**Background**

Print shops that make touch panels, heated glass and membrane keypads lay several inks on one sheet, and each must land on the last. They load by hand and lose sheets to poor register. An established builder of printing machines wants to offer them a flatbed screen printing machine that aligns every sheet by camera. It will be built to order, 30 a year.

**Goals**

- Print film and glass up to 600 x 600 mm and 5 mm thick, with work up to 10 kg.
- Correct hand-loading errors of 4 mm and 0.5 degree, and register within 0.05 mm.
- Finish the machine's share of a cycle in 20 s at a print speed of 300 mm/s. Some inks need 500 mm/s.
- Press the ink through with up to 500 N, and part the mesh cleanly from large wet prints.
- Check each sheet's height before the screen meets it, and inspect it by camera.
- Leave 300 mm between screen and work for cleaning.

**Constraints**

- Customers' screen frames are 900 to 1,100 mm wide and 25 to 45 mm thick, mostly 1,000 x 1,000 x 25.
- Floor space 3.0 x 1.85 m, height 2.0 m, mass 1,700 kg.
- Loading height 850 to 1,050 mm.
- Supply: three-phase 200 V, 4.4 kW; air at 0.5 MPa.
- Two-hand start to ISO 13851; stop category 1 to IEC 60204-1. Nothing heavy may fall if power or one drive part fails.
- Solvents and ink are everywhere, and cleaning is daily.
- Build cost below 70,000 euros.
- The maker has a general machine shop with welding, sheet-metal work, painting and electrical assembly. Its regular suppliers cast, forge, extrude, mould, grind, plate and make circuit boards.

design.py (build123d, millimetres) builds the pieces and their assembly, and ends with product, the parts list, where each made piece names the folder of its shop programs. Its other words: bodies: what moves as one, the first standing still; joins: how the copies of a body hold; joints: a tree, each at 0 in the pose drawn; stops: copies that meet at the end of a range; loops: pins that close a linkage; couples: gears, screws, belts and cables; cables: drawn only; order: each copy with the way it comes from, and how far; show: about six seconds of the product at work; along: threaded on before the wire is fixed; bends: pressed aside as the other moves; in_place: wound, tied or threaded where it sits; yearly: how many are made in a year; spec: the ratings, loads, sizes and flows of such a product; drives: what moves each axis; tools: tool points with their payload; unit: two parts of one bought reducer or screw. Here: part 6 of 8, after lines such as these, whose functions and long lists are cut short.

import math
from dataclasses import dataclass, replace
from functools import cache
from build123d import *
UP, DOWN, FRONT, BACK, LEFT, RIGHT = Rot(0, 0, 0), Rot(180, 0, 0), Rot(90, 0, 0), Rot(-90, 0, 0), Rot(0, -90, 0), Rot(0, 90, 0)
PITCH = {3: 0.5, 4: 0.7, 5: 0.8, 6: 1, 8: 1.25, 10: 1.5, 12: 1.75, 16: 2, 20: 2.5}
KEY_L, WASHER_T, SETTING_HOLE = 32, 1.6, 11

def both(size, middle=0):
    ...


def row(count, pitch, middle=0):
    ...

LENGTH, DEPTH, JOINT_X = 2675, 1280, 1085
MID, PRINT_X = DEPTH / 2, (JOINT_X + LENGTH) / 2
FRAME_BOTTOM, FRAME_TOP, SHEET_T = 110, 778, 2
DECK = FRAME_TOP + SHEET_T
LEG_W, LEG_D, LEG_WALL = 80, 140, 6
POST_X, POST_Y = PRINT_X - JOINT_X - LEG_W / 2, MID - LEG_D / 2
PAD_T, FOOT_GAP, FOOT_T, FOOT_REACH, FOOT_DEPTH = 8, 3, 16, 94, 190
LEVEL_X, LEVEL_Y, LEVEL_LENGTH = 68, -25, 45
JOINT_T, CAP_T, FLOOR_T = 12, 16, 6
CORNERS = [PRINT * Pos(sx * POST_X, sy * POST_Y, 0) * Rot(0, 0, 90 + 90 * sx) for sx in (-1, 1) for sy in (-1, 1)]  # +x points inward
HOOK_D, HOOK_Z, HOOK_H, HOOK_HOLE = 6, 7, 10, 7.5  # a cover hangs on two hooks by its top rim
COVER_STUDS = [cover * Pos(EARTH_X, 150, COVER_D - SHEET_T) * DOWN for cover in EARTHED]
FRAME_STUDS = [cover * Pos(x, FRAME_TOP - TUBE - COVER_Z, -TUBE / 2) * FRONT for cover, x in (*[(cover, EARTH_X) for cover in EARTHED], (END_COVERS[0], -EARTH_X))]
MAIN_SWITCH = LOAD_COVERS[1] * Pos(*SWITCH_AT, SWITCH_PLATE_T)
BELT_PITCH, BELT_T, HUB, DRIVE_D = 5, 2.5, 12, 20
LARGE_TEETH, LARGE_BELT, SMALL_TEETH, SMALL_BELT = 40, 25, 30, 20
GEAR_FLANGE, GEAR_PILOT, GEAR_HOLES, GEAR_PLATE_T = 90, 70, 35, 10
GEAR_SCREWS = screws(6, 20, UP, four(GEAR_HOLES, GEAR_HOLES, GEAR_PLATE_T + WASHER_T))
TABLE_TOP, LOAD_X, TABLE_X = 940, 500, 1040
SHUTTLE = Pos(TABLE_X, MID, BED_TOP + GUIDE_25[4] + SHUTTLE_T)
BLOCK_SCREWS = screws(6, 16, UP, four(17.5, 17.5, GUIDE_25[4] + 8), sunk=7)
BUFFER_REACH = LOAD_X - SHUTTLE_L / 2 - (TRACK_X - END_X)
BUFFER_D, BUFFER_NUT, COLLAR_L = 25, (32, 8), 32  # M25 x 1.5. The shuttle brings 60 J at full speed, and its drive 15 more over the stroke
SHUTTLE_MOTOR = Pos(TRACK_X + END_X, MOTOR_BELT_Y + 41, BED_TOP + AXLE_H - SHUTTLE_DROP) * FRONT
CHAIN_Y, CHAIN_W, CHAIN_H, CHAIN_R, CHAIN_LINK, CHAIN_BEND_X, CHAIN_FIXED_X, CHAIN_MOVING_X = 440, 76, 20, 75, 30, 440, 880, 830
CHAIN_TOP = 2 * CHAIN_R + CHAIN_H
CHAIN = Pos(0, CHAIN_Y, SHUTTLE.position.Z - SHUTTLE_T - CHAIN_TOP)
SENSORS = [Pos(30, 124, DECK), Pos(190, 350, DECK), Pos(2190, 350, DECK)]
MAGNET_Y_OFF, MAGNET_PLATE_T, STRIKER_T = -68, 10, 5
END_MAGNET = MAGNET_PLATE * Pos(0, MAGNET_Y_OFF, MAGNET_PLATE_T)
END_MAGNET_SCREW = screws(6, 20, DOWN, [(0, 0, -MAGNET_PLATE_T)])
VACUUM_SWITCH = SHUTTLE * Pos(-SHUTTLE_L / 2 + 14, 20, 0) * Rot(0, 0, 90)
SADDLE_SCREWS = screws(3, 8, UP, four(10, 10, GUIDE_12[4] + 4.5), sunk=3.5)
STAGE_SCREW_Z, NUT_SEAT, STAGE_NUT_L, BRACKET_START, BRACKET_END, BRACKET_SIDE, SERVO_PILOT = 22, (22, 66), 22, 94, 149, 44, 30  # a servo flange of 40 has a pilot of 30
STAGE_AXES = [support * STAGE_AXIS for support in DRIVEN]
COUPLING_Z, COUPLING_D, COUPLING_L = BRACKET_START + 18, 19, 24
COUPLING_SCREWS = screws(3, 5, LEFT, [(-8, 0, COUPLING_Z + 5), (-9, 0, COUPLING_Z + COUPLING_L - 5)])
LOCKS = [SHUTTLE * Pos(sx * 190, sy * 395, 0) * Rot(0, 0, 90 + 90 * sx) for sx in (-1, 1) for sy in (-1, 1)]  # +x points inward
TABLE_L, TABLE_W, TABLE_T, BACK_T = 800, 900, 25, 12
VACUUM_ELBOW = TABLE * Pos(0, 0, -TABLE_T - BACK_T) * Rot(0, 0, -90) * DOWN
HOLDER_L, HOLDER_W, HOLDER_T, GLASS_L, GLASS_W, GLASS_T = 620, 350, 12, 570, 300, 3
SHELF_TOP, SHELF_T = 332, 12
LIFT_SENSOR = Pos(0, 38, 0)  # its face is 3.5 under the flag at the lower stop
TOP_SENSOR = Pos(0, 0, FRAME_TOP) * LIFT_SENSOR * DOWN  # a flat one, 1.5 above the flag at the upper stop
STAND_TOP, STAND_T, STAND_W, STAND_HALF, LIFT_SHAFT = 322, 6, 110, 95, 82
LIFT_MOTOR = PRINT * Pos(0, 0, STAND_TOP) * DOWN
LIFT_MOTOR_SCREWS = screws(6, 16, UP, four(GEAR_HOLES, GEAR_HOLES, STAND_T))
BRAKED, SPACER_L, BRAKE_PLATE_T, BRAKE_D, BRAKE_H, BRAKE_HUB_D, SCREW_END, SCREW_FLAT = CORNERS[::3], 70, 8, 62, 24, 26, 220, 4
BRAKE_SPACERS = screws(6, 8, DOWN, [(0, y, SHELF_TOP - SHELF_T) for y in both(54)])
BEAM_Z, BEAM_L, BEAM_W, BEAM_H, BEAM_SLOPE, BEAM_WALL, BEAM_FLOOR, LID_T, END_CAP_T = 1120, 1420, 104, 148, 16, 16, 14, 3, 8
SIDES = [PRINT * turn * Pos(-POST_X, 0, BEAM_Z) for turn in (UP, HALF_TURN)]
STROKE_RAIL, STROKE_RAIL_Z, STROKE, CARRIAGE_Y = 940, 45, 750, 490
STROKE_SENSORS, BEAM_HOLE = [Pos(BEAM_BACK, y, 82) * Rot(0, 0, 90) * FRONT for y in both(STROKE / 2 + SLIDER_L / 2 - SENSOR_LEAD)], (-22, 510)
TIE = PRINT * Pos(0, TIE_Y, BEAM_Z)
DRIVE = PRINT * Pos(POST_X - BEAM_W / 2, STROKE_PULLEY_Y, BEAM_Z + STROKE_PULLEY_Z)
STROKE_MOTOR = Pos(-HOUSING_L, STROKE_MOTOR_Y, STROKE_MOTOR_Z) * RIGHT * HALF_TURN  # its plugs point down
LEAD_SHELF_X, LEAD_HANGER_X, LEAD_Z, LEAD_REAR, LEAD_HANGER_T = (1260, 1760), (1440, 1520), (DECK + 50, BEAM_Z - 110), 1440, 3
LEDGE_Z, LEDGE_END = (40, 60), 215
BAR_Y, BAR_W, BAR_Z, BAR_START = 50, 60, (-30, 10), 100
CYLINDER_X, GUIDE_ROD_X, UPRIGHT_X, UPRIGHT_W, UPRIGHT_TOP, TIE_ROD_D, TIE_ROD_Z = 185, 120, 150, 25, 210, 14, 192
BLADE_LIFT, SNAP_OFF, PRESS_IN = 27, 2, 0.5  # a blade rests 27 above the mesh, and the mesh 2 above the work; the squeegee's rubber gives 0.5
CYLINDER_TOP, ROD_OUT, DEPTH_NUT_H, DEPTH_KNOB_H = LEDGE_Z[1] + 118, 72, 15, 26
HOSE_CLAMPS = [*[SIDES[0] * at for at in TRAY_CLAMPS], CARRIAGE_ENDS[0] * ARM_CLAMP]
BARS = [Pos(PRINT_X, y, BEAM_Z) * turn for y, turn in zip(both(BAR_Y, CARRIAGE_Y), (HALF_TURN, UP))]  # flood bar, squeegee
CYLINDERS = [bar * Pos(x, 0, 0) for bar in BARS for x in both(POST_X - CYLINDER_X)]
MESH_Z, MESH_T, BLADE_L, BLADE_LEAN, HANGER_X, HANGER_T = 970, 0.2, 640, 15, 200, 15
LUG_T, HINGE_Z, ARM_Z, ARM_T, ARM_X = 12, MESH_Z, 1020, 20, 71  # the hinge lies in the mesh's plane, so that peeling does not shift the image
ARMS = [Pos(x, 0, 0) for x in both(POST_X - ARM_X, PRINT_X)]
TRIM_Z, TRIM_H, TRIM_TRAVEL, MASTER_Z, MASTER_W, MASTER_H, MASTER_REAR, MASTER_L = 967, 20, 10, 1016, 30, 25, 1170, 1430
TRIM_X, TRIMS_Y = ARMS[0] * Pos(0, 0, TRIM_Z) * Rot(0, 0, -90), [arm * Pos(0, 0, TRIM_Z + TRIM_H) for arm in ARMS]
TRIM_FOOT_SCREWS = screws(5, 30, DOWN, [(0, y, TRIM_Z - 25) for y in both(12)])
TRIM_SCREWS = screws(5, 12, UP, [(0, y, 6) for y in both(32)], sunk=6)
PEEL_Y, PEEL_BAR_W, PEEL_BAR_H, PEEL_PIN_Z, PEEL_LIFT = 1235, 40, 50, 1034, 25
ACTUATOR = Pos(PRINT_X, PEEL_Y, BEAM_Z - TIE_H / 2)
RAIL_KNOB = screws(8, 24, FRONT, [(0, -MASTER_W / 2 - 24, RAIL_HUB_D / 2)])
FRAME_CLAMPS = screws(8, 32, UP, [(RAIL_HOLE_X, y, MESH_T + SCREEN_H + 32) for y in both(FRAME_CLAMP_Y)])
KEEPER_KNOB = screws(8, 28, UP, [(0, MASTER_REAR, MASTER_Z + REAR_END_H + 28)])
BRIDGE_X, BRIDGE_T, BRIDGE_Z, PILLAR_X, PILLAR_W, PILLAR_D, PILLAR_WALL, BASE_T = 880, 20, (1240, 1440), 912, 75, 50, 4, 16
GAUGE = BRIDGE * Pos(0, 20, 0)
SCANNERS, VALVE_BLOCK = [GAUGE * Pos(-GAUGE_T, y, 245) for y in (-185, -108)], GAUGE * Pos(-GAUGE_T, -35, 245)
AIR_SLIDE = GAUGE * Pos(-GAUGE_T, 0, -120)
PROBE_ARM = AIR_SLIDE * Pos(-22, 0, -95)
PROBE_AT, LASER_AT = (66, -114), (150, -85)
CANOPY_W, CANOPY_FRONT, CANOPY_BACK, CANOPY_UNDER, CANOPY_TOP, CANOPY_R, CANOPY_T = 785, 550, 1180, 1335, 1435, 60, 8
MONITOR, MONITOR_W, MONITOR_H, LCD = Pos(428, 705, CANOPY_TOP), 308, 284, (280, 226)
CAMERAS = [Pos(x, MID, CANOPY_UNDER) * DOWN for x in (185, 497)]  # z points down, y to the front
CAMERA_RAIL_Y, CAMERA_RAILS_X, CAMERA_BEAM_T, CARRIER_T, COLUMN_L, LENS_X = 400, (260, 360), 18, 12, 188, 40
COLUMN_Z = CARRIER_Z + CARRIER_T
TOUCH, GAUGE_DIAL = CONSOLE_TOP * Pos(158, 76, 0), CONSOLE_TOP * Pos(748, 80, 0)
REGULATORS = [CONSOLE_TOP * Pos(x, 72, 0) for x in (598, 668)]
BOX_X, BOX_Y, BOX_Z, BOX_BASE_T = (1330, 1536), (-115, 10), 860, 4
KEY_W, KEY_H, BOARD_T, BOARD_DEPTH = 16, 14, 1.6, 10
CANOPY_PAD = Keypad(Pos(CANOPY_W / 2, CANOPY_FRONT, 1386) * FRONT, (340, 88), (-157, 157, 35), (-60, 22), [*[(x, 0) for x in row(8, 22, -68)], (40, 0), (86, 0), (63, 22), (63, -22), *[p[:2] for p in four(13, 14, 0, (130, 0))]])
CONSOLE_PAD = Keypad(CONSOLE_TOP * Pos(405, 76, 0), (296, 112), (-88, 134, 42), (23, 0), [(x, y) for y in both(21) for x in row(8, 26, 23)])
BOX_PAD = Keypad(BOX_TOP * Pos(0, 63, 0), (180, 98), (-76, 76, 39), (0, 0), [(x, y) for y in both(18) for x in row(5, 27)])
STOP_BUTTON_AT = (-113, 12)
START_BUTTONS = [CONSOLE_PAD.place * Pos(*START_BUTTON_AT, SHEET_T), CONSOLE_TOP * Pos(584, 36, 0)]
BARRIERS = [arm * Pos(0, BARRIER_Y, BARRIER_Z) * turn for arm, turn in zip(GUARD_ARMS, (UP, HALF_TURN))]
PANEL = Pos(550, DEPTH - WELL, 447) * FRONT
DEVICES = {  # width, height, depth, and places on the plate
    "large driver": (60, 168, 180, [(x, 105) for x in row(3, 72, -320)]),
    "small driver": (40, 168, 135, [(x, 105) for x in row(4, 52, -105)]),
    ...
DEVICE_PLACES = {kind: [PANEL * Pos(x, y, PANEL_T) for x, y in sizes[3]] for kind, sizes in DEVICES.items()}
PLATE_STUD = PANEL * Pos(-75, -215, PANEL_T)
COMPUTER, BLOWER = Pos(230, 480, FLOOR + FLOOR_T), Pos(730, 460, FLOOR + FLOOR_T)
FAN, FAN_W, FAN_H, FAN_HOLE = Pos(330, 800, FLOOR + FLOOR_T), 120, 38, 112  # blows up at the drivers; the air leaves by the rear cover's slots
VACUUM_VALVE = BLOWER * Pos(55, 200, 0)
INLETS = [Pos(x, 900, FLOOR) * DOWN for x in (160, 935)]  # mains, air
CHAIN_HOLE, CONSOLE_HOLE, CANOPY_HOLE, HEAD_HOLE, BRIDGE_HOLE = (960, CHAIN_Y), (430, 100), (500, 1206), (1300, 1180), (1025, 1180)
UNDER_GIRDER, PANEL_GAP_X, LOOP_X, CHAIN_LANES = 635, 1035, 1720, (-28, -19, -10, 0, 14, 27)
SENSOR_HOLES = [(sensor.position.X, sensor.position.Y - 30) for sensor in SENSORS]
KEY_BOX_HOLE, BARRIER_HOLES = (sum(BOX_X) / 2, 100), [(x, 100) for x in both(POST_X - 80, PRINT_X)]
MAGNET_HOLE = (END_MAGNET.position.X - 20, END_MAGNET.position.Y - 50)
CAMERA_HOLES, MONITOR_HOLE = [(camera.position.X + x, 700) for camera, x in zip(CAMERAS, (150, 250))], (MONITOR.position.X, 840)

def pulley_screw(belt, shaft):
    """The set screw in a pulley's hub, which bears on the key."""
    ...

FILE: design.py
# ---------------------------------------------------------------- product
STEEL, SHEET, TURNING_STEEL, SHAFT_STEEL, ALUMINIUM, EXTRUSION = "mild steel S235", "steel DC01", "free-cutting steel 11SMnPb30", "steel C45", "aluminium 6061-T6", "aluminium 6063-T6"
METAL, PLASTIC = "steel", "plastic"
PAINT, BLACK, DARK, GREY, RUBBER = "#c6c1b6 paint", "black paint", "dark grey plastic", "light grey plastic", "black rubber"
ANODISED, BLACK_ANODISED, NICKEL, BRIGHT, BLACKENED = "anodised aluminium", "#17171c anodised aluminium", "nickel", "stainless steel", "blackened steel"
ABOVE, BELOW, AHEAD, BEHIND, WEST, EAST = [0, 0, 1], [0, 0, -1], [0, -1, 0], [0, 1, 0], [-1, 0, 0], [1, 0, 0]


def each(name, first, last):
    return [f"{name}-{k}" for k in range(first, last + 1)]


def made(folder, material, finish, **more):
    return {"folder": folder, "material": material, "finish": finish, **more}


def bought(name, material, finish, grams, **more):
    return {"bought": name, "material": material, "finish": finish, "grams": grams, **more}


def spot(place, x=0, y=0, z=0):
    return [round(v, 3) for v in (place * Pos(x, y, z)).position]


def heading(place, x=0, y=0, z=1):
    return [round(b - a, 4) for a, b in zip(spot(place), spot(place, x, y, z))]


def male(d, pitch, start, end):
    return {"male": True, "d": d, "pitch": pitch, "from": [0, 0, start], "to": [0, 0, end]}


def inside(d, pitch, start, end, place=UP):
    return {"male": False, "d": d, "pitch": pitch, "from": spot(place, z=start), "to": spot(place, z=end)}


def tapped(series, grip):
    return [{"male": False, "d": series.d, "pitch": PITCH[series.d], "from": spot(at, z=-grip), "to": spot(at, z=-series.length - 1)} for at in series]


def studs(series):
    return [{"male": True, "d": series.d, "pitch": PITCH[series.d], "from": spot(at), "to": spot(at, z=-series.length)} for at in series]


def joined(kind, *pairs):
    return [[*pair, kind] for pair in pairs]


def put(copies, way, travel):
    return {"put": copies, "from": way, "travel": travel}


def hang(copies, way):
    return {"put": copies, "path": [[0, 0, HOOK_H - 2], [80 * v for v in way]]}


def slide(name, on, moves, at, axis, travel, **more):
    return {"name": name, "type": "slide", "on": on, "moves": moves, "at": at, "axis": axis, "range": list(travel), **more}


def hinge(name, on, moves, at, axis, **more):
    return {"name": name, "type": "hinge", "on": on, "moves": moves, "at": at, "axis": axis, **more}


def belted(follows, drive, wheel, driver, belt_copy, **more):
    return {"follows": follows, "drive": drive, "between": [wheel, driver], "belt": belt_copy, **more}


def drive(joint, by, rated, peak, speed, **more):
    return {"joint": joint, "by": by, "rated": rated, "peak": peak, "speed": speed, **more}


SHUTTLE_RANGE, STROKE_RANGE = (LOAD_X - TABLE_X, PRINT_X - TABLE_X), both(STROKE / 2, MID - CARRIAGE_Y)
ALIGN = ("align left", "align right", "align across", "idle support")
PEEL_ANGLE = math.degrees(math.asin(PEEL_LIFT / (PEEL_Y - LEG_D / 2)))
TRIM_ANGLE = math.degrees(TRIM_TRAVEL / (POST_X - ARM_X))
PRINT_HEIGHT = TABLE_TOP + HOLDER_T + GLASS_T + SNAP_OFF - MESH_Z


def lead(d, finish, *runs, bend=0):
    """A cable or hose through the corners of its runs, each (body, point, point, ...), and rounded at every corner; a fourth number is a corner's own radius."""
    corners = [(run[0], Vector(*point[:3]), point[3] if len(point) > 3 else bend or 4 * d) for run in runs for point in run[1:]]
    legs = [b[1] - a[1] for a, b in zip(corners, corners[1:])]
    points = [(*corners[0][:2], legs[0])]
    for (body, at, radius), before, after in zip(corners[1:], legs, legs[1:]):
        reach = min(radius, 0.48 * before.length, 0.48 * after.length)
        points += [(body, at - before.normalized() * reach, before), (body, at + after.normalized() * reach, after)]
    points.append((*corners[-1][:2], legs[-1]))
    return {"d": d, "finish": finish, "through": [[body, [round(v, 1) for v in at], [round(v, 3) for v in way.normalized()]] for body, at, way in points]}


def port(kind, number, upper=True, copy=0):
    """A socket on the front of a unit on the mounting plate."""
    width, height, depth = DEVICES[kind][:3]
    return spot(DEVICE_PLACES[kind][copy], row(width // 20, 18)[number], (height / 2 - 13) * (1 if upper else -1), depth - 6)


def torque_off(kind, copy, side):
    """A driver's left (-1) or right (1) socket for safe torque off."""
    return spot(DEVICE_PLACES[kind][copy], 9 * side, 0, DEVICES[kind][2] - 6)


def leaving(socket_at, lane):
    """Out of a socket, and into one of the lanes in front of the mounting plate."""
    return socket_at, (socket_at[0], lane, socket_at[2])


def jumper(d, finish, a, b, out=50):
    lane = min(a[1], b[1]) - out
    return lead(d, finish, ("frame", *leaving(a, lane), *leaving(b, lane)[::-1]))


def to_front(socket_at, lane, x, y, z=UNDER_GIRDER):
    """From a socket, under the front girder, to the foot of a way up."""
    return *leaving(socket_at, lane), *[(PANEL_GAP_X, lane, z)] * (x > JOINT_X), (max(x, LEG_W + 30), lane, z), *[(LEG_W + 30, y, z)] * (x < LEG_W), (x, y, z)


def through_chain(start, k):
    """From the cabinet through the cable chain, and along the shuttle plate's underside to its window."""
    y, turn = CHAIN_Y + CHAIN_LANES[k], CHAIN_BEND_X - CHAIN_R
    low, high = both(CHAIN_R, CHAIN.position.Z + CHAIN_TOP / 2)
    fixed = ("frame", *start, (CHAIN_HOLE[0], y, low - 120), (CHAIN_HOLE[0], y, low), (turn, y, low, CHAIN_R), (turn, y, high, CHAIN_R))
    return fixed, ("shuttle", (CHAIN_MOVING_X, y, high), (TABLE_X + 2 * CHAIN_LANES[k], y, high))


def on_shuttle(d, socket_at, k, *way):
    lane, x, height = 790 - 9 * k, TABLE_X + 2 * CHAIN_LANES[k], SHUTTLE.position.Z + STAGE_SCREW_Z
    fixed, moving = through_chain(leaving(socket_at, lane), k)
    return lead(d, RUBBER, fixed, (*moving, (x, MID - 100, moving[-1][2]), (x, MID - 100, height), *way))


def to_head(socket_at, k, top=25):
    """Up through the rear deck, round a loop that rolls as the head rises, and up behind the tie bar."""
    x, hole, y, lane = HEAD_HOLE[0] + row(4, 13)[k // 2], HEAD_HOLE[1] + 12 * (-1) ** k, TIE.position.Y + 60 + 9 * k, 735 - 10 * k
    fixed = ("frame", *leaving(socket_at, lane), (x, lane, UNDER_GIRDER), (x, hole, UNDER_GIRDER), (x, hole, LEAD_Z[0]), (x, y, LEAD_Z[0]), (LOOP_X, y, LEAD_Z[0]))
    return fixed, ("head", (LOOP_X, y, LEAD_Z[1]), (HEAD_HOLE[0] + 60, y, LEAD_Z[1]), (HEAD_HOLE[0] + 60, y, BEAM_Z + top)), y


def head_motor(d, socket_at, k, *way, top=25):
    fixed, head, y = to_head(socket_at, k, top)
    return lead(d, RUBBER, fixed, (*head, (way[0][0], y, BEAM_Z + top), *way), bend=60)


def blade_hose(valve, lowers):
    """Along the tray, round a loop that rolls with the carriage, and over the arm to one port of a blade's left cylinder."""
    n, low, high = 2 * valve + lowers, spot(HOSE_CLAMPS[0], z=2.2)[2], spot(HOSE_CLAMPS[2], z=2.2)[2]
    fixed, head, y = to_head(port("valves", valve, lowers), (0, 1, 6, 7)[n], low - BEAM_Z)
    end, x = spot(CYLINDERS[(1, 2)[valve]], z=CYLINDER_PORTS[lowers]), row(4, 4.2, PRINT_X - POST_X)[n]
    turn, across, down = CARRIAGE_Y - 180, CARRIAGE_Y + (-17, -22, 17, 22)[n], end[0] + 56 - 8 * lowers
    carried = (x, turn, high), (x, across, high, 14), (down, across, high), (down, end[1], high), (down, *end[1:]), (end[0] + 20, *end[1:])
    return lead(4, HOSE, fixed, (*head, (x, y, low), (x, turn, low)), ("carriage", *carried), bend=38)


def cross_hose(bar, lowers):
    """From a blade's left cylinder along its bar to the right one."""
    z, y = CYLINDER_PORTS[lowers] - 6, 2.2 - 4.4 * lowers
    corners = ((20, z), (56, z), (70, BAR_Z[1] + 10))
    return lead(4, HOSE, ("carriage", *[spot(bar, s * (POST_X - CYLINDER_X - inset), y, height) for s in (-1, 1) for inset, height in corners[::-s]]))


def in_canopy(socket_at, k):
    x = CANOPY_HOLE[0] + 11 * (k - 3.5)
    start = socket_at if isinstance(socket_at, tuple) else leaving(socket_at, 805 - 6 * k)
    return *start, (PANEL_GAP_X, start[-1][1], 560 + 8 * k), (PANEL_GAP_X, CANOPY_HOLE[1], 560 + 8 * k), (x, CANOPY_HOLE[1], 560 + 8 * k), (x, CANOPY_HOLE[1], CANOPY_UNDER + 45)


def camera_lead(d, start, k, camera, hole, offset, drop, *way):
    """Down through the canopy's floor, and in a loop that is long enough for the camera's whole travel."""
    x, y = CAMERA_HOLES[hole][0] + offset, CAMERA_HOLES[hole][1]
    return lead(d, RUBBER, ("frame", *in_canopy(start, k), (x, y, CANOPY_UNDER + 45, 35), (x, y, CANOPY_UNDER - drop)), (f"camera {camera}", *way), bend=70)


def over_bridge(d, finish, start, k, top, end):
    """Up behind the rear pillar, along the bridge, and in an arch down to the gauge head."""
    y, x, z = BRIDGE_HOLE[1] + 9 * (k - 2), BRIDGE_X + 14 - 9 * k, BRIDGE_Z[1] + 22
    start = start if isinstance(start, tuple) else leaving(start, 780 - 8 * k)
    rise = *start, (PANEL_GAP_X, start[-1][1], 440 + 12 * k), (PANEL_GAP_X, y, 440 + 12 * k), (PANEL_GAP_X, y, 540), (BRIDGE_HOLE[0], y, 620), (BRIDGE_HOLE[0], y, z)
    return lead(d, finish, ("frame", *rise, (x, y, z), (x, 860, z), (end[0], end[1] + 150, top), (end[0], end[1], top), end), bend=60)


def computer_port(k):
    at = spot(COMPUTER, row(8, 24)[k], 105, 60)
    return at, (at[0], 640 + 10 * k, at[2]), (at[0], 640 + 10 * k, 440)


def to_console(d, finish, socket_at, k, end):
    x, y = CONSOLE_HOLE[0] + row(11, 5)[k], CONSOLE_HOLE[1] + 12 * (-1) ** k
    return lead(d, finish, ("frame", *to_front(socket_at, 700 - 8 * k, x, y), (x, y, DECK + 9), (end[0], y, DECK + 9), end))


def to_deck(d, socket_at, k, hole, *way):
    return lead(d, RUBBER, ("frame", *to_front(socket_at, 650 - 6 * k, *hole, UNDER_GIRDER - 10), (*hole, way[0][2]), *way))


def motor_lead(d, socket_at, lane, end):
    return lead(d, RUBBER, ("frame", *leaving(socket_at, lane), (end[0] - 80, lane, socket_at[2]), (end[0] - 80, *end[1:]), end))


HOSE, AIR, SIGNAL, EARTH = "#8d909a plastic", "#2a5fb0 plastic", "dark grey plastic", "#7fae2a plastic"
STAGE_PLUGS = [[spot(axis, 0, y, BRACKET_END + 68) for y in (-90, -30)] for axis in STAGE_AXES]
CAMERA_LOOP = ((LENS_X + 40, -50, 160), (LENS_X + 40, -50, 75), (LENS_X, 0, 75), (LENS_X, 0, 115))  # the slack hangs behind the cameras
LAMP_LOOP = ((LENS_X + 55, -40, 200), (LENS_X + 55, -40, 140), (LENS_X + 39, 0, 140), (LENS_X + 39, 0, 178))
RING_LOOP = ((-80, -150, 255), (-12, -140, 255), (-12, -45, 205), (-12, -12, 240))
CYLINDER_PORTS = (LEDGE_Z[1] + 16, CYLINDER_TOP - 12)  # raises, lowers
MAIN_EARTH, BEHIND_PANEL = spot(FRAME_STUDS[6], z=9), PANEL.position.Y + 70
DRIVERS = [(kind, copy) for kind in ("large driver", "small driver") for copy in range(len(DEVICE_PLACES[kind]))]

# Supply rails
#   200 V, three phases, 20 A (12 A drawn): left gland, main switch, main breaker, mains filter. Behind the two contactors in series (25 A)
#       the terminal strip feeds the three large drivers, and through the protectors the four small ones (3 A each) and the blower (3 A).
#   Earth: from the earth bar to studs on the mounting plate and on both frames, and from the frames to each of the six covers.
#   24 V, 15 A (10 A drawn): the power supply, fed from the filter through a protector (6 A). Controller 0.9 A, computer 2.5 A, monitor 1 A, cameras and lights 1.1 A,
#       touch panel 0.3 A, six brakes 2.3 A, fan 0.3 A, valves and magnet 0.9 A, safety relay and contactors 0.5 A, sensors and keys 0.5 A.
#   Air, 0.5 MPa: right gland, air unit with its dump valve, valve manifold; the two blade valves are fed through the console's regulators.
#   Vacuum, 15 kPa: blower, vacuum valve, cable chain, elbow, air channels, suction holes; the vacuum switch hangs on the elbow.
# Motors (one cable for power, brake and encoder where one is drawn)
#   shuttle: large driver 1, 5.8 A, 17 A peak, 4 x 2.5 mm2, its brake from the driver's output, and an encoder cable
#   lift: large driver 2, the same; the two screw brakes hang on the safety relay's delayed outputs
#   stroke: large driver 3, the same, through the head's loop
#   stage servos 1 to 3: small drivers 1 to 3, 1.1 A, 3.3 A peak, 0.5 mm2, through the cable chain
#   peel actuator and its brake: small driver 4, 1.5 A, 4.5 A peak, 0.75 mm2, through the head's loop
#   blade cylinders: valves 1 and 2, one hose to lower and one to raise; stage locks: valve 3; air slide: the valve block on the gauge head
#   end magnet and vacuum valve: outputs of the controller; blower: protector 6
# Inputs
#   Every servo has an absolute encoder, so no axis is homed.
#   controller: two shuttle limit sensors, the beam sensor (it holds back the start), two lift sensors, two stroke sensors, vacuum switch, probe, laser sensor, three key boards, touch panel;
#       its bus runs through the drivers
#   computer: two cameras and their lights, two scanners, monitor
#   safety relay, on two channels: stop button, light barrier, the two start buttons, and the console's first key as reset. The drives run only while both start buttons are held.
# Stopping (category 1)
#   At once the safety relay tells the controller, and the drivers brake at peak torque: the shuttle stands within 0.1 s and 50 mm.
#   After 0.3 s it takes away safe torque off on all seven drivers, sets the brakes and dumps the air; after the stop button or the light barrier it opens both contactors too, until it is reset.
#   If the mains fail, the shuttle's brake (770 N at the belt) stops it within 120 mm.
CABLES = [
    lead(14, RUBBER, ("frame", spot(INLETS[0], z=28), spot(INLETS[0], z=-90), (78, 900, 260), (78, BEHIND_PANEL, 260), *[spot(MAIN_SWITCH, 10, y, z) for y, z in ((-346, -192), (0, -192), (0, -60))])),
    lead(14, RUBBER, ("frame", *[spot(MAIN_SWITCH, -10, y, z) for y, z in ((0, -60), (0, -214), (-290, -214))], (78, BEHIND_PANEL - 22, 316), (78, 860, 316), *leaving(port("breaker", 1, False), 860)[::-1])),
    jumper(10, RUBBER, port("breaker", 1), port("filter", 0)),
    jumper(10, RUBBER, port("filter", 1, False), port("contactor", 0, False)),
    jumper(10, RUBBER, port("contactor", 0), port("contactor", 0, copy=1)),
    jumper(10, RUBBER, port("contactor", 1, False, 1), port("terminals", 0, False), 90),
    jumper(8, RUBBER, port("filter", 1), port("protectors", 0, False), 85),
    jumper(7, RUBBER, port("protectors", 0), port("supply", 0, False), 85),
    jumper(10, RUBBER, port("terminals", 3), port("protectors", 1, False), 40),
    jumper(4, EARTH, port("terminals", 1, False), spot(PLATE_STUD, z=9), 30),
    lead(5, EARTH, ("frame", *leaving(port("terminals", 2, False), 790), (MAIN_EARTH[0], 790, 270), (*MAIN_EARTH[:2], 620), MAIN_EARTH)),
    lead(5, EARTH, ("frame", *leaving(port("terminals", 3, False), 780), (PANEL_GAP_X, 780, 600), (1250, 780, 600), (1250, DEPTH - 60, 600), spot(FRAME_STUDS[1], z=110), spot(FRAME_STUDS[1], z=9))),
    *[lead(4, EARTH, ("frame", spot(stud, z=9), spot(stud, z=50), spot(stud, 0, 130, 50), spot(fixed, 0, -15, 262), spot(fixed, z=60), spot(fixed, z=9))) for stud, fixed in zip(COVER_STUDS, FRAME_STUDS)],
    *[jumper(8, RUBBER, port("terminals", k), port("large driver", 0, False, k), 40 + 10 * k) for k in range(3)],
    *[jumper(6, RUBBER, port("protectors", 1 + k), port("small driver", 0, False, k), 35 + 8 * k) for k in range(4)],
    jumper(6, SIGNAL, port("supply", 0), port("controller", 10), 30),
    jumper(5, SIGNAL, port("supply", 1, False), port("safety relay", 1), 60),
    *[jumper(4, SIGNAL, port("safety relay", 0, k == 0), port("contactor", 1, True, k), 20 + 8 * k) for k in range(2)],
    jumper(4, SIGNAL, port("safety relay", 2), port("controller", 0, False), 75),
    jumper(4, SIGNAL, port("safety relay", 3), torque_off("small driver", 3, 1), 30),
    *[jumper(3, SIGNAL, torque_off(*right, -1), torque_off(*left, 1), 26) for left, right in zip(DRIVERS, DRIVERS[1:])],
    jumper(4, SIGNAL, port("safety relay", 3), port("air unit", 0), 100),
    *[lead(3, RUBBER, ("frame", *leaving(port("safety relay", 3, False), lane), (at.position.X + x, lane, 240), spot(at, 110, 0, 240), spot(at, BRAKE_D / 2, 0, 232))) for at, lane, x in zip(BRAKED, (820, 830), (110, -110))],
    jumper(5, SIGNAL, port("controller", 0), port("small driver", 1, True, 3), 25),
    *[jumper(4, SIGNAL, port("small driver", 0, True, k + 1), port("small driver", 1, True, k), 22) for k in range(3)],
    jumper(4, SIGNAL, port("small driver", 0), port("large driver", 2, True, 2), 22),
    *[jumper(4, SIGNAL, port("large driver", 0, True, k + 1), port("large driver", 2, True, k), 22) for k in range(2)],
    jumper(6, SIGNAL, port("controller", 10, False), port("valves", 4), 30),
    lead(6, SIGNAL, ("frame", *leaving(port("controller", 1), 640), *computer_port(0)[::-1])),
    lead(6, SIGNAL, ("frame", *leaving(port("supply", 1), 650), *computer_port(1)[::-1])),
    lead(8, RUBBER, ("frame", *leaving(port("protectors", 5), 620), spot(BLOWER, 0, 160, 205), spot(BLOWER, 0, 90, 205))),
    lead(4, SIGNAL, ("frame", *leaving(port("controller", 9), 660), spot(VACUUM_VALVE, z=200), spot(VACUUM_VALVE, z=118))),
    lead(3, RUBBER, ("frame", *leaving(port("supply", 2, False), FAN.position.Y), spot(FAN, 555, 0, 20), spot(FAN, FAN_W / 2, 0, 20))),
    lead(12, HOSE, ("frame", spot(BLOWER, 55, 100, 42), spot(VACUUM_VALVE, 0, -40, 42))),
    lead(4, HOSE, ("table", spot(VACUUM_ELBOW, 0, 22, 22), spot(VACUUM_ELBOW, 0, 90, 22)), ("shuttle", spot(VACUUM_SWITCH, 0, -70, 31), spot(VACUUM_SWITCH, 0, -8, 31))),
    lead(10, AIR, ("frame", spot(INLETS[1], z=28), (*spot(INLETS[1])[:2], port("air unit", 1, False)[2]), port("air unit", 1, False))),
    jumper(8, AIR, port("air unit", 0, False), port("valves", 4, False), 40),
    *[motor_lead(d, port("large driver", 1, upper, copy), lane, spot(motor, -54, 0, z - length)) for copy, motor, length in ((0, SHUTTLE_MOTOR, 250), (1, LIFT_MOTOR, 285))
      for d, upper, lane, z in ((10, False, 755 + 12 * copy, 50), (6, True, 755 + 12 * copy, 14))],
    *[on_shuttle(7, port("small driver", 1, False, k), k, *plug) for k, plug in enumerate(STAGE_PLUGS)],
    on_shuttle(4, port("controller", 0, False), 3, spot(VACUUM_SWITCH, 0, -70, STAGE_SCREW_Z), spot(VACUUM_SWITCH, 0, -8, STAGE_SCREW_Z)),
    lead(12, HOSE, *through_chain((spot(VACUUM_VALVE, 0, 40, 42), spot(VACUUM_VALVE, 0, 110, 42), spot(BLOWER, 195, 170, 300)), 4),
         ("table", spot(VACUUM_ELBOW, 84, 0, 70), spot(VACUUM_ELBOW, 84, 0, 22), spot(VACUUM_ELBOW, 34, 0, 22))),
    *[head_motor(d, port("large driver", 1, upper, 2), k, spot(DRIVE * STROKE_MOTOR, -52, 0, z), top=-40) for d, upper, k, z in ((10, False, 4, -200), (6, True, 5, -236))],
    head_motor(8, port("small driver", 1, False, 3), 3, spot(ACTUATOR, -170, 0, 50), spot(ACTUATOR, -128, 0, 50)),
    on_shuttle(4, port("valves", 2, False), 5, spot(LOCKS[0], 12, 250, 12), spot(LOCKS[0], 12, 24, 12)),
    *[lead(4, AIR, ("shuttle", spot(LOCKS[k], 20, 0, 12), spot(LOCKS[k + 2], 20, 0, 12))) for k in range(2)],
    lead(4, AIR, ("shuttle", *[spot(lock, x, s * y, z) for lock, s in zip(LOCKS, (1, -1)) for x, y, z in ((0, 24, 12), (0, 60, 12), (36, 100, 5))[::s]])),
    head_motor(4, port("controller", 8, False), 2, *[spot(SIDES[0], x, BEAM_HOLE[1], z) for x, z in ((220, 25), (220, -25), (BEAM_HOLE[0], -25), (BEAM_HOLE[0], 0), (BEAM_HOLE[0], 122))],
               spot(SIDES[0] * STROKE_SENSORS[1], 0, 40, 14), spot(SIDES[0] * STROKE_SENSORS[1], 0, 8, 14)),
    lead(3, RUBBER, ("head", *[spot(SIDES[0] * at, 0, y, 6) for at, ys in zip(STROKE_SENSORS, ((8, 34), (34, 8))) for y in ys])),
    lead(3, RUBBER, ("frame", *leaving(port("controller", 7, False), 600), *[spot(CORNERS[0] * LIFT_SENSOR, x, y, SHELF_TOP + 35) for x, y in ((110, 480), (110, 0), (10, 0))])),

    lead(3, RUBBER, ("frame", *leaving(port("controller", 7), 600), *[spot(CORNERS[0] * TOP_SENSOR, *at) for at in ((110, -440, 170), (110, -20, 170), (30, -20, 170), (30, -20, 16), (30, 0, 16), (10, 0, 16))])),
    to_deck(4, port("controller", 9, False), -25, MAGNET_HOLE, spot(END_MAGNET, 0, -17, 20)),
    *[hose for valve, bar in enumerate(BARS) for lowers in (False, True) for hose in (blade_hose(valve, lowers), cross_hose(bar, lowers))],
    camera_lead(6, computer_port(2), 0, 1, 0, -7, CAMERA_LOOP[0][2], *[spot(CAMERAS[0], *at) for at in CAMERA_LOOP]),
    camera_lead(6, computer_port(3), 1, 2, 1, -7, CAMERA_LOOP[0][2], *[spot(CAMERAS[1], *at) for at in CAMERA_LOOP]),
    *[camera_lead(3, port("controller", 2 + k), 2 + k, k + 1, k, 0, LAMP_LOOP[0][2], *[spot(CAMERAS[k], *at) for at in LAMP_LOOP]) for k in range(2)],
    camera_lead(7, port("controller", 4), 4, 2, 0, 7, 222, *[spot(CAMERAS[1], *at) for at in RING_LOOP]),
    lead(3, RUBBER, ("camera 1", spot(CAMERAS[0], LENS_X + 39, 13, 210), spot(CAMERAS[0], LENS_X + 39, 32, 210), spot(CAMERAS[0], LENS_X + 30, 32, COLUMN_Z + COLUMN_L))),
    lead(8, SIGNAL, ("frame", *in_canopy(computer_port(4), 5), (*MONITOR_HOLE, CANOPY_UNDER + 45), (*MONITOR_HOLE, CANOPY_TOP + 120), spot(MONITOR, 0, 34, 120))),
    lead(6, SIGNAL, ("frame", *in_canopy(port("controller", 5), 7), (CANOPY_HOLE[0] + 60, 620, CANOPY_UNDER + 45), spot(CANOPY_PAD.place, *CANOPY_PAD.plug, -60), spot(CANOPY_PAD.place, *CANOPY_PAD.plug, -BOARD_DEPTH - BOARD_T))),
    *[over_bridge(8, RUBBER, computer_port(5 + k), k, 1640 - 14 * k, spot(scanner, -29, 0, 92)) for k, scanner in enumerate(SCANNERS)],
    over_bridge(8, HOSE, port("air unit", 0), 2, 1600, spot(VALVE_BLOCK, -25, -16, 45)),
    over_bridge(7, HOSE, port("controller", 6), 3, 1584, spot(VALVE_BLOCK, -25, 16, 45)),
    *[lead(6, RUBBER, ("frame", spot(VALVE_BLOCK, -25, y, -45), spot(VALVE_BLOCK, -25, y, -150), spot(AIR_SLIDE, -25, y, 130), spot(AIR_SLIDE, -25, y, 55))) for y in both(16)],
    *[lead(4, RUBBER, ("frame", spot(VALVE_BLOCK, -40, y, -45), spot(GAUGE, -52, y - 35, 14), spot(GAUGE, -52, y - 108, 14), spot(GAUGE, -52, y - 108, -120)), ("probe", spot(PROBE_ARM, *at, 95), spot(PROBE_ARM, *at, z)))
      for y, at, z in ((-5, PROBE_AT, 14), (3, LASER_AT, 42))],
    to_console(6, SIGNAL, port("controller", 1, False), 0, spot(TOUCH, 0, 0, -40)),
    to_console(5, SIGNAL, port("safety relay", 1, False), 1, spot(CONSOLE_PAD.place, *STOP_BUTTON_AT, SHEET_T - 46)),
    to_console(6, SIGNAL, port("controller", 2, False), 2, spot(CONSOLE_PAD.place, *CONSOLE_PAD.plug, -BOARD_DEPTH - BOARD_T)),
    *[to_console(6, AIR, port("valves", 2 + k), 3 + k, spot(at, 5, 0, -48)) for k, at in enumerate(REGULATORS)],
    *[to_console(6, AIR, port("air unit", 1), 6 + k, spot(at, -5, 0, -48)) for k, at in enumerate(REGULATORS)],
    to_console(4, AIR, port("air unit", 1), 5, spot(GAUGE_DIAL, z=-32)),
    *[to_console(4, SIGNAL, port("safety relay", 2, False), 8 + k, spot(at, z=-40)) for k, at in enumerate(START_BUTTONS)],
    to_console(3, SIGNAL, port("safety relay", 2, False), 10, spot(CONSOLE_PAD.place, *CONSOLE_PAD.keys[0], -BOARD_DEPTH - BOARD_T)),
    *[to_deck(3, port("controller", 3 + k, False), k, hole, spot(at, 0, -8, 20)) for k, (hole, at) in enumerate(zip(SENSOR_HOLES, SENSORS))],
    to_deck(6, port("controller", 6, False), 3, KEY_BOX_HOLE, (KEY_BOX_HOLE[0], BOX_Y[1] - 60, FRAME_TOP + 34), spot(BOX_PAD.place, *BOX_PAD.plug, -BOARD_DEPTH - BOARD_T)),
    *[to_deck(5, port("safety relay", k, k == 1), 4 + k, hole, (hole[0], -10, DECK + 35), (spot(at, 15)[0], -10, DECK + 35), spot(at, 15, 0, -199), spot(at, 15, 0, -170)) for k, (hole, at) in enumerate(zip(BARRIER_HOLES, BARRIERS))],
]

product = {
    "name": "Flatbed screen printer with camera alignment",
    "yearly": 30,
    "pieces": {
        "Print runner": made("print_runner", STEEL, PAINT),
        "Cross tube": made("cross_tube", STEEL, PAINT),
        "End sill": made("end_sill", STEEL, PAINT),
        "Joint leg": made("joint_leg", STEEL, PAINT),
        "Leg": made("leg", STEEL, PAINT),
        "Middle foot": made("middle_foot", STEEL, PAINT, threads=[inside(20, 2.5, *both(FOOT_T / 2), Pos(x, LEVEL_Y, 0)) for x in both(LEVEL_X)]),
        "Corner foot": made("corner_foot", STEEL, PAINT, threads=[inside(20, 2.5, *both(FOOT_T / 2), Pos(LEVEL_X, LEVEL_Y, 0))]),
        "Gusset": made("gusset", STEEL, PAINT),
        "Screw shelf": made("screw_shelf", STEEL, PAINT),
        "Leg closer": made("leg_closer", STEEL, PAINT),
        "Leg plate": made("leg_plate", STEEL, PAINT),
        "Bottom strip": made("bottom_strip", STEEL, PAINT),
        "Print sill": made("print_sill", STEEL, PAINT),
        "Print girder": made("print_girder", STEEL, PAINT),
        "End tube": made("end_tube", STEEL, PAINT),
        "Print edge tube": made("print_edge_tube", STEEL, PAINT),
        "Motor hanger": made("motor_hanger", STEEL, PAINT),
        "Leg cap": made("leg_cap", STEEL, PAINT),
        "Front print bed": made("front_print_bed", STEEL, PAINT),
        "Rear print bed": made("rear_print_bed", STEEL, PAINT),
        "Earth stud": bought("earthing stud M5x12 with weld flange 14", METAL, "zinc steel", 3.4, threads=[male(5, 0.8, 1.5, 12)]),
        "Loading runner": made("loading_runner", STEEL, PAINT),
        "Loading sill": made("loading_sill", STEEL, PAINT),
        "Front girder": made("front_girder", STEEL, PAINT),
        "Rear girder": made("rear_girder", STEEL, PAINT),
        "Chain trough": made("chain_trough", SHEET, PAINT),
        "Trough end": made("trough_end", SHEET, PAINT),
        "Front deck tube": made("front_deck_tube", STEEL, PAINT),
        "Rear deck tube": made("rear_deck_tube", STEEL, PAINT),
        "Front edge tube": made("front_edge_tube", STEEL, PAINT),
        "Rear edge tube": made("rear_edge_tube", STEEL, PAINT),
        "Joint plate": made("joint_plate", STEEL, PAINT),
        "Front loading bed": made("front_loading_bed", STEEL, PAINT),
        "Rear loading bed": made("rear_loading_bed", STEEL, PAINT),
        "Earth nut": {"bought": "ISO4032 M5"},
        "Joint bolt": {"bought": "ISO4762 M12x35", "finish": BRIGHT},
        "Joint nut": {"bought": "ISO4032 M12"},
        "Joint pin": {"bought": "ISO2338 10x18"},
        "Levelling nut": {"bought": "ISO4035 M20"},
        "Levelling bolt": bought("levelling bolt M20x45 with dog point", METAL, "zinc steel", 190, threads=[male(20, 2.5, -LEVEL_LENGTH, 0)]),
        "Corner pad": made("corner_pad", STEEL, PAINT),
        "Middle pad": made("middle_pad", STEEL, PAINT),
        "Loading floor": made("loading_floor", STEEL, PAINT),
        "Print floor": made("print_floor", STEEL, PAINT),
        "Button screw M5x12": {"bought": "ISO7380 M5x12", "finish": BRIGHT},
        "Mounting plate": made("mounting_plate", "galvanised steel DX51D", "zinc steel"),
        "Large driver": bought("servo driver 200 V 750 W 5.8 A with safe torque off", PLASTIC, DARK, 1400),
        "Small driver": bought("servo driver 200 V 200 W 1.5 A with safe torque off", PLASTIC, DARK, 800),
        "Controller": bought("programmable controller 24 V 20 W with 8-axis motion and 96 I/O", PLASTIC, GREY, 1300),
        "Power supply": bought("power supply 200 V to 24 V 15 A 360 W", PLASTIC, "aluminium", 1200),
        "Main breaker": bought("earth leakage breaker 3 poles 200 V 20 A", PLASTIC, DARK, 700),
        "Mains filter": bought("mains filter 3 phases 250 V 20 A", PLASTIC, "zinc steel", 900),
        "Contactor": bought("contactor 3 poles 25 A with 24 V coil", PLASTIC, GREY, 380),
        "Safety relay": bought("safety controller 24 V, two channels, with two-hand input, manual reset, and outputs at once and after 0.3 s", PLASTIC, "yellow plastic", 520),
        "Branch protectors": bought("bank of six circuit protectors 200 V 3 to 6 A", PLASTIC, DARK, 620),
        "Terminal strip": bought("terminal strip 30 ways 20 A with earth bar", PLASTIC, GREY, 450),
        "Valve manifold": bought("manifold of five solenoid valves 24 V 1 W", PLASTIC, GREY, 800),
        "Air unit": bought("filter regulator 0.7 MPa with pressure switch and monitored dump valve 24 V 2 W", PLASTIC, GREY, 750),
        "Device screw": {"bought": "ISO7380 M4x6", "finish": BRIGHT},
        "Button screw M6x12": {"bought": "ISO7380 M6x12", "finish": BRIGHT},
        "Blower": bought("side channel vacuum blower 200 V 400 W with thermal cut-out and exhaust elbow", "aluminium", "grey paint", 12000),
        "Computer": bought("fanless vision computer 24 V 60 W", "aluminium", BLACK, 5500),
        "Floor unit screw": {"bought": "ISO4762 M6x10", "finish": BRIGHT},
        "Vacuum valve": bought("3/2 solenoid vacuum valve 24 V 8 W with relief valve", "aluminium", "aluminium", 680),
        "Filter fan": bought("filter fan 120 x 38, 24 V 7 W, 150 m3/h", PLASTIC, "black plastic", 280),
        "Fan screw": {"bought": "ISO4762 M4x45", "finish": BRIGHT},
        "Gland": bought("cable gland M25x1.5", PLASTIC, GREY, 22, threads=[male(25, 1.5, -FLOOR_T - 9, 0)]),
        "Gland nut": bought("lock nut M25x1.5", PLASTIC, GREY, 4, threads=[inside(25, 1.5, 0, 6)]),
        "Motor stand": made("motor_stand", STEEL, PAINT),
        "Lift motor": bought("servo motor 200 V 750 W with absolute encoder, brake and 5:1 planetary gearbox", METAL, BLACK, 7200, threads=tapped(LIFT_MOTOR_SCREWS, STAND_T)),
        "Lift motor shaft": bought("servo motor 200 V 750 W with absolute encoder, brake and 5:1 planetary gearbox", METAL, BRIGHT, 340),
        "Cap screw M6x16": {"bought": "ISO4762 M6x16", "finish": BRIGHT},
        "Motor pulley": bought("timing pulley 5M 30 teeth for 20 mm, bore 20 with keyway", "aluminium", "aluminium", 95, threads=tapped(pulley_screw(SMALL_BELT, DRIVE_D), 0)),
        "Pulley screw": {"bought": "ISO4026 M5x5"},
        "Stand screw": {"bought": "ISO4762 M6x12", "finish": BRIGHT},
        "Tensioner": bought("belt tensioner with a roller 50 x 50 on ball bearings and a slotted foot", METAL, "zinc steel", 790),
        "Tension roller": bought("belt tensioner with a roller 50 x 50 on ball bearings and a slotted foot", "aluminium", "aluminium", 260),
        "Lift support": bought("ball screw support unit FK12 with paired angular contact bearings", METAL, BLACKENED, 260),
        "Lift support ring": bought("ball screw support unit FK12 with paired angular contact bearings", METAL, BRIGHT, 30),
        "Cap screw M4x25": {"bought": "ISO4762 M4x25", "finish": BRIGHT},
        "Limit sensor": bought("inductive proximity sensor 24 V, range 5 on all metals", PLASTIC, DARK, 25),
        "Beam sensor": bought("photoelectric sensor 24 V with background suppression, range 800, on its stand", PLASTIC, DARK, 70),
        "Button screw M4x10": {"bought": "ISO7380 M4x10", "finish": BRIGHT},
        "Lift screw": bought("ball screw 16 x 10 with flanged nut", METAL, BRIGHT, 760, threads=[male(12, 1, 313, SHELF_TOP - SHELF_T)]),
        "Lift nut": bought("ball screw 16 x 10 with flanged nut", METAL, BRIGHT, 240),
        "Nut holder": made("nut_holder", TURNING_STEEL, BLACKENED),
        "Lift flag": made("lift_flag", STEEL, BLACKENED),
        "Cap screw M5x20": {"bought": "ISO4762 M5x20", "finish": BRIGHT},
        "Lift lock nut": {"bought": "ISO4035 M12x1"},
        "Small key": bought("parallel key DIN 6885 A 3x3x32", METAL, BRIGHT, 2.2),
        "Screw pulley": bought("timing pulley 5M 30 teeth for 20 mm, bore 10 with keyway", "aluminium", "aluminium", 110, threads=tapped(pulley_screw(SMALL_BELT, 10), 0)),
        "Lift belt": bought("timing belt 5M 20 mm, 3600 long", "rubber", RUBBER, 260),
        "Brake spacer": bought("hexagon spacer M6 x 70, male and female", METAL, "zinc steel", 46, threads=[male(6, 1, -BRAKE_SPACERS.length, 0), inside(6, 1, SPACER_L - 12, SPACER_L)]),
        "Brake plate": made("brake_plate", STEEL, PAINT),
        "Screw brake": bought("spring-applied holding brake 24 V 8 W, 4 N m, hub bored 10 with a flat", METAL, BLACKENED, 420),
        "Brake hub": bought("spring-applied holding brake 24 V 8 W, 4 N m, hub bored 10 with a flat", METAL, BRIGHT, 70),
        "Brake screw": {"bought": "ISO4762 M4x30", "finish": BRIGHT},
        "Geared servo": bought("servo motor 200 V 750 W with absolute encoder, brake and 10:1 planetary gearbox", METAL, BLACK, 6900, threads=tapped(GEAR_SCREWS, GEAR_PLATE_T + WASHER_T)),
        "Geared servo shaft": bought("servo motor 200 V 750 W with absolute encoder, brake and 10:1 planetary gearbox", METAL, BRIGHT, 280),
        "Large washer": bought("large washer ISO 7093 M6", METAL, BRIGHT, 2.8),
        "Cap screw M6x20": {"bought": "ISO4762 M6x20", "finish": BRIGHT},
        "Large pulley": bought("timing pulley 5M 40 teeth for 25 mm, bore 20 with keyway", "aluminium", "aluminium", 230, threads=tapped(pulley_screw(LARGE_BELT, DRIVE_D), 0)),
        "Loading deck": made("loading_deck", "stainless steel 304", "stainless steel"),
        "Clinch nut M4": {"bought": "CLINCH M4"},
        "Print deck": made("print_deck", "stainless steel 304", "stainless steel"),
        "Front deck": made("front_deck", "stainless steel 304", "stainless steel"),
        "Rear deck": made("rear_deck", "stainless steel 304", "stainless steel"),
        "Front strip": made("front_strip", SHEET, PAINT),
        "Rear strip": made("rear_strip", SHEET, PAINT),
        "Button screw M5x10": {"bought": "ISO7380 M5x10", "finish": BRIGHT},
        "Shuttle rail": bought("linear guide size 25 with four sealed blocks", METAL, BRIGHT, 7200),
        "Rail screw": {"bought": "ISO4762 M6x25", "finish": BLACKENED},
        "Shuttle block": bought("linear guide size 25 with four sealed blocks", METAL, BRIGHT, 600, threads=tapped(BLOCK_SCREWS, 8)),
        "Pulley block": made("pulley_block", ALUMINIUM, ANODISED),
        "Washer M8": {"bought": "ISO7089 M8", "finish": BRIGHT},
        "Pulley block bolt": {"bought": "ISO4762 M8x100", "finish": BRIGHT},
        "Stop block": made("stop_block", ALUMINIUM, ANODISED),
        "Stop block bolt": {"bought": "ISO4762 M8x30", "finish": BRIGHT},
        "Magnet plate": made("magnet_plate", ALUMINIUM, ANODISED),
        "End magnet": bought("holding electromagnet 35, 24 V 5 W, 400 N", METAL, "zinc steel", 380, threads=tapped(END_MAGNET_SCREW, MAGNET_PLATE_T)),
        "Shock absorber": bought("hydraulic shock absorber M25x1.5, stroke 25, 136 J", METAL, "brass", 340, threads=[male(BUFFER_D, 1.5, -40, BUFFER_REACH - 10)]),
        "Buffer nut": bought("steel lock nut M25x1.5", METAL, BRIGHT, 25, threads=[inside(BUFFER_D, 1.5, 0, BUFFER_NUT[1])]),
        "Stop collar": bought("hardened stop collar M25x1.5 for a shock absorber", METAL, "brass", 85, threads=[inside(BUFFER_D, 1.5, 0, COLLAR_L - 4)]),
        "Cartridge": bought("sealed flanged cartridge with needle bearings NA4904 and NKIB5904", METAL, BRIGHT, 520),
        "Cartridge ring": bought("sealed flanged cartridge with needle bearings NA4904 and NKIB5904", METAL, BLACKENED, 130),
        "Cartridge screw": {"bought": "ISO4762 M5x16", "finish": BLACKENED},
        "Idler axle": made("idler_axle", SHAFT_STEEL, BLACKENED),
        "Drive axle": made("drive_axle", SHAFT_STEEL, BLACKENED),
        "Large key": bought("parallel key DIN 6885 A 6x6x32", METAL, BRIGHT, 8.7),
        "Motor belt": bought("timing belt 5M 25 mm, 750 long", "rubber", RUBBER, 70),
        "Small grommet": bought("snap-in grommet for a hole of 14", "rubber", RUBBER, 0.5),
        "Large grommet": bought("snap-in grommet for a hole of 70", "rubber", RUBBER, 3.5),
        "Cable chain": bought("cable chain 20 x 76, pitch 30, radius 75", PLASTIC, "black plastic", 430, flexible=True),
        "Chain bracket": bought("end bracket for a cable chain 20 x 76", PLASTIC, "black plastic", 10),
        "Chain nut": {"bought": "ISO4032 M5"},
        "Shuttle plate": made("shuttle_plate", ALUMINIUM, ANODISED),
        "Belt block": made("belt_block", ALUMINIUM, ANODISED),
        "Wide tooth plate": bought("toothed clamp plate 5M for a belt of 25", "aluminium", "aluminium", 62),
        "Belt plate": made("belt_plate", ALUMINIUM, ANODISED),
        "Belt clamp screw": {"bought": "ISO4762 M6x55", "finish": BRIGHT},
        "Shuttle belt": bought("timing belt 5M 25 mm with steel cord, 4740 long, its ends in the clamp", "rubber", RUBBER, 430),
        "Pulley guard": made("pulley_guard", SHEET, PAINT),
        "Guard end": made("guard_end", SHEET, PAINT),
        "Lower rail": bought("miniature linear guide size 12, preloaded, with end stops", METAL, BRIGHT, 48),
        "Lower block": bought("miniature linear guide size 12, preloaded, with end stops", METAL, BRIGHT, 55, threads=tapped(SADDLE_SCREWS, 4.5)),
        "Stage rail screw": {"bought": "ISO4762 M3x10", "finish": BRIGHT},
        "Saddle": made("saddle", ALUMINIUM, ANODISED),
        "Saddle screw": {"bought": "ISO4762 M3x8", "finish": BRIGHT},
        "Upper rail": bought("miniature linear guide size 12 with end stops", METAL, BRIGHT, 48),
        "Upper block": bought("miniature linear guide size 12 with end stops", METAL, BRIGHT, 55, threads=tapped(SADDLE_SCREWS, 4.5)),
        "Pivot": made("pivot", SHAFT_STEEL, BLACKENED),
        "Pivot screw": {"bought": "ISO4762 M3x10", "finish": BRIGHT},
        "Stage screw": bought("ball screw 8 x 2 with flanged nut", METAL, BRIGHT, 29, threads=[male(6, 1, BRACKET_START + 13, COUPLING_Z)]),
        "Stage nut": bought("ball screw 8 x 2 with flanged nut", METAL, BRIGHT, 50),
        "Stage nut screw": {"bought": "ISO4762 M3x12", "finish": BRIGHT},
        "Stage bracket": made("stage_bracket", ALUMINIUM, ANODISED),
        "Stage support": bought("ball screw support unit FK6 with paired angular contact bearings", METAL, BLACKENED, 65),
        "Stage support ring": bought("ball screw support unit FK6 with paired angular contact bearings", METAL, BRIGHT, 10),
        "Stage support screw": {"bought": "ISO4762 M3x12", "finish": BRIGHT},
        "Cap screw M5x16": {"bought": "ISO4762 M5x16", "finish": BRIGHT},
        "Stage lock nut": {"bought": "ISO4035 M6"},
        "Coupling": bought("disc coupling 6 to 8", "aluminium", "aluminium", 12, threads=tapped(COUPLING_SCREWS, 0)),
        "Stage servo": bought("servo motor 200 V 100 W with absolute encoder", METAL, BLACK, 480),
        "Stage servo shaft": bought("servo motor 200 V 100 W with absolute encoder", METAL, BRIGHT, 27),
        "Stage servo screw": {"bought": "ISO4762 M4x12", "finish": BRIGHT},
        "Coupling screw": {"bought": "ISO4026 M3x5"},
        "Striker": made("striker", STEEL, NICKEL),
        "Striker screw": {"bought": "ISO7380 M4x12", "finish": BRIGHT},
        "Stage lock": bought("air caliper for a blade of 1.5, 500 N at 0.5 MPa", "aluminium", BLACK, 290),
        "Tab foot": made("tab_foot", ALUMINIUM, ANODISED),
        "Lock tab": made("lock_tab", "stainless steel 304", "stainless steel"),
        "Tab screw": {"bought": "ISO4762 M4x10", "finish": BRIGHT},
        "Vacuum switch": bought("vacuum switch 24 V", "aluminium", "aluminium", 25),
        "Apron": made("apron", "aluminium 5052-H32", ANODISED),
        "Table back": made("table_back", ALUMINIUM, ANODISED),
        "Pivot bearing": {"bought": "BEARING 6001"},
        "Pivot bearing ring": {"bought": "BEARING 6001"},
        "Vacuum elbow": bought("hose elbow M20 with a gauge nipple", "brass", "brass", 110, threads=[male(20, 2.5, 2 - BACK_T, 0)]),
        "Pivot washer": bought("large washer ISO 7093 M5", METAL, BRIGHT, 1.5),
        "Table top": made("table_top", ALUMINIUM, "#a39c8c anodised aluminium"),
        "Cap screw M6x25": {"bought": "ISO4762 M6x25", "finish": BRIGHT},
        "Work holder": made("work_holder", ALUMINIUM, BLACK_ANODISED),
        "Work holder screw": {"bought": "ISO4762 M5x12", "finish": BLACKENED},
        "Masking film": bought("self-adhesive masking film", PLASTIC, "clear", 12, flexible=True),
        "Register pin": bought("sinking register pin 4, stroke 2, sprung in a sleeve 8 x 8", METAL, BRIGHT, 3),
        "Glass sheet": bought("float glass 570 x 300 x 3", "glass", "clear", 1280, prop=True),
        "Sleeve": made("sleeve", TURNING_STEEL, "chrome"),
        "Ball bushing": bought("ball bushing LM40LUU with scraper seals", METAL, BRIGHT, 1200),
        "Sleeve screw": {"bought": "ISO4762 M8x25", "finish": BRIGHT},
        "Post": made("post", "hardened shaft steel", "chrome"),
        "Holder set screw": {"bought": "ISO4026 M6x6"},
        "Post block": made("post_block", ALUMINIUM, ANODISED),
        "Post set screw": {"bought": "ISO4026 M8x25"},
        "Hinge lug": made("hinge_lug", STEEL, NICKEL),
        "Rest lug": made("rest_lug", ALUMINIUM, ANODISED),
        "Rest screw": {"bought": "ISO4026 M8x35"},
        "Stop nut": {"bought": "ISO4035 M8"},
        "Peel bar": made("peel_bar", ALUMINIUM, ANODISED),
        "Peel arm": made("peel_arm", STEEL, NICKEL),
        "Peel bar screw": {"bought": "ISO4762 M8x35", "finish": BRIGHT},
        "Hinge bush": bought("flanged bronze bush DIN 1850 V 12 x 18 x 20", "bronze", "bronze", 28),
        "Peel lug": made("peel_lug", STEEL, NICKEL),
        "Peel lug screw": {"bought": "ISO4762 M6x60", "finish": BRIGHT},
        "Cross stage": bought("dovetail stage 40 x 80 with self-locking feed screw", "brass", BLACKENED, 380, threads=tapped(TRIM_FOOT_SCREWS.at(ARMS[0]).within(TRIM_X), 25)),
        "Cross stage slide": bought("dovetail stage 40 x 80 with self-locking feed screw", "brass", BRIGHT, 180, threads=tapped(TRIM_SCREWS.at(TRIMS_Y[0]).within(TRIM_X), 6)),
        "Cross stage knob": bought("dovetail stage 40 x 80 with self-locking feed screw", PLASTIC, "black plastic", 40),
        "Trim riser": made("trim_riser", ALUMINIUM, ANODISED),
        "Trim foot screw": {"bought": "ISO4762 M5x30", "finish": BRIGHT},
        "Trim stage": bought("dovetail stage 40 with self-locking feed screw", "brass", BLACKENED, 380),
        "Trim stage slide": bought("dovetail stage 40 with self-locking feed screw", "brass", BRIGHT, 100, threads=[inside(8, 1.25, 16.1, MASTER_Z - TRIM_Z - TRIM_H)]),
        "Trim stage knob": bought("dovetail stage 40 with self-locking feed screw", PLASTIC, "black plastic", 40),
        "Trim screw": {"bought": "ISO4762 M5x12", "finish": BRIGHT},
        "Hinge washer": bought("thrust washer 12 x 24 x 1", METAL, BRIGHT, 2.6),
        "Hinge pin": bought("shoulder screw 12 x 25, M10", METAL, BLACKENED, 44, threads=[male(10, 1.5, -LUG_T, 0)]),
        "Holder rail": made("holder_rail", EXTRUSION, ANODISED),
        "Rail clamp": made("rail_clamp", ALUMINIUM, ANODISED),
        "Front bar": made("front_bar", STEEL, NICKEL),
        "Rear bar": made("rear_bar", STEEL, NICKEL),
        "Rail knob": bought("clamp lever with a hub of 40 and stud M8x24", PLASTIC, "black plastic", 65, threads=[male(RAIL_KNOB.d, PITCH[RAIL_KNOB.d], -RAIL_KNOB.length, 0)]),
        "Rear rail knob": bought("star knob 22 with stud M8x24", PLASTIC, "black plastic", 15, threads=[male(RAIL_KNOB.d, PITCH[RAIL_KNOB.d], -RAIL_KNOB.length, 0)]),
        "Stop lug": made("stop_lug", ALUMINIUM, ANODISED),
        "Screen stop": {"bought": "ISO4026 M8x60"},
        "Trim pin": bought("shoulder screw 10 x 25, M8", METAL, BLACKENED, 26, threads=[male(8, 1.25, -8, 0)]),
        "Keeper": made("keeper", STEEL, NICKEL),
        "Keeper screw": {"bought": "ISO4762 M6x45", "finish": BRIGHT},
        "Keeper knob": bought("star knob 30 with stud M8x28", PLASTIC, "black plastic", 22, threads=[male(KEEPER_KNOB.d, PITCH[KEEPER_KNOB.d], -KEEPER_KNOB.length, 0)]),
        "Screen bar": made("screen_bar", EXTRUSION, "aluminium"),
        "Mesh": bought("polyester screen mesh 120 threads per cm with stencil", "fabric", "clear", 120, flexible=True),
        "Frame clamp": bought("star knob 36 with stud M8x32", PLASTIC, "black plastic", 24, threads=[male(FRAME_CLAMPS.d, PITCH[FRAME_CLAMPS.d], -FRAME_CLAMPS.length, 0)]),
        "Rear frame clamp": {"bought": "ISO4026 M8x30"},
        "Beam": made("beam", EXTRUSION, ANODISED),
        "Stroke rail": bought("linear guide size 20 with one long sealed block", METAL, BRIGHT, 2200),
        "Stroke rail screw": {"bought": "ISO4762 M5x16", "finish": BLACKENED},
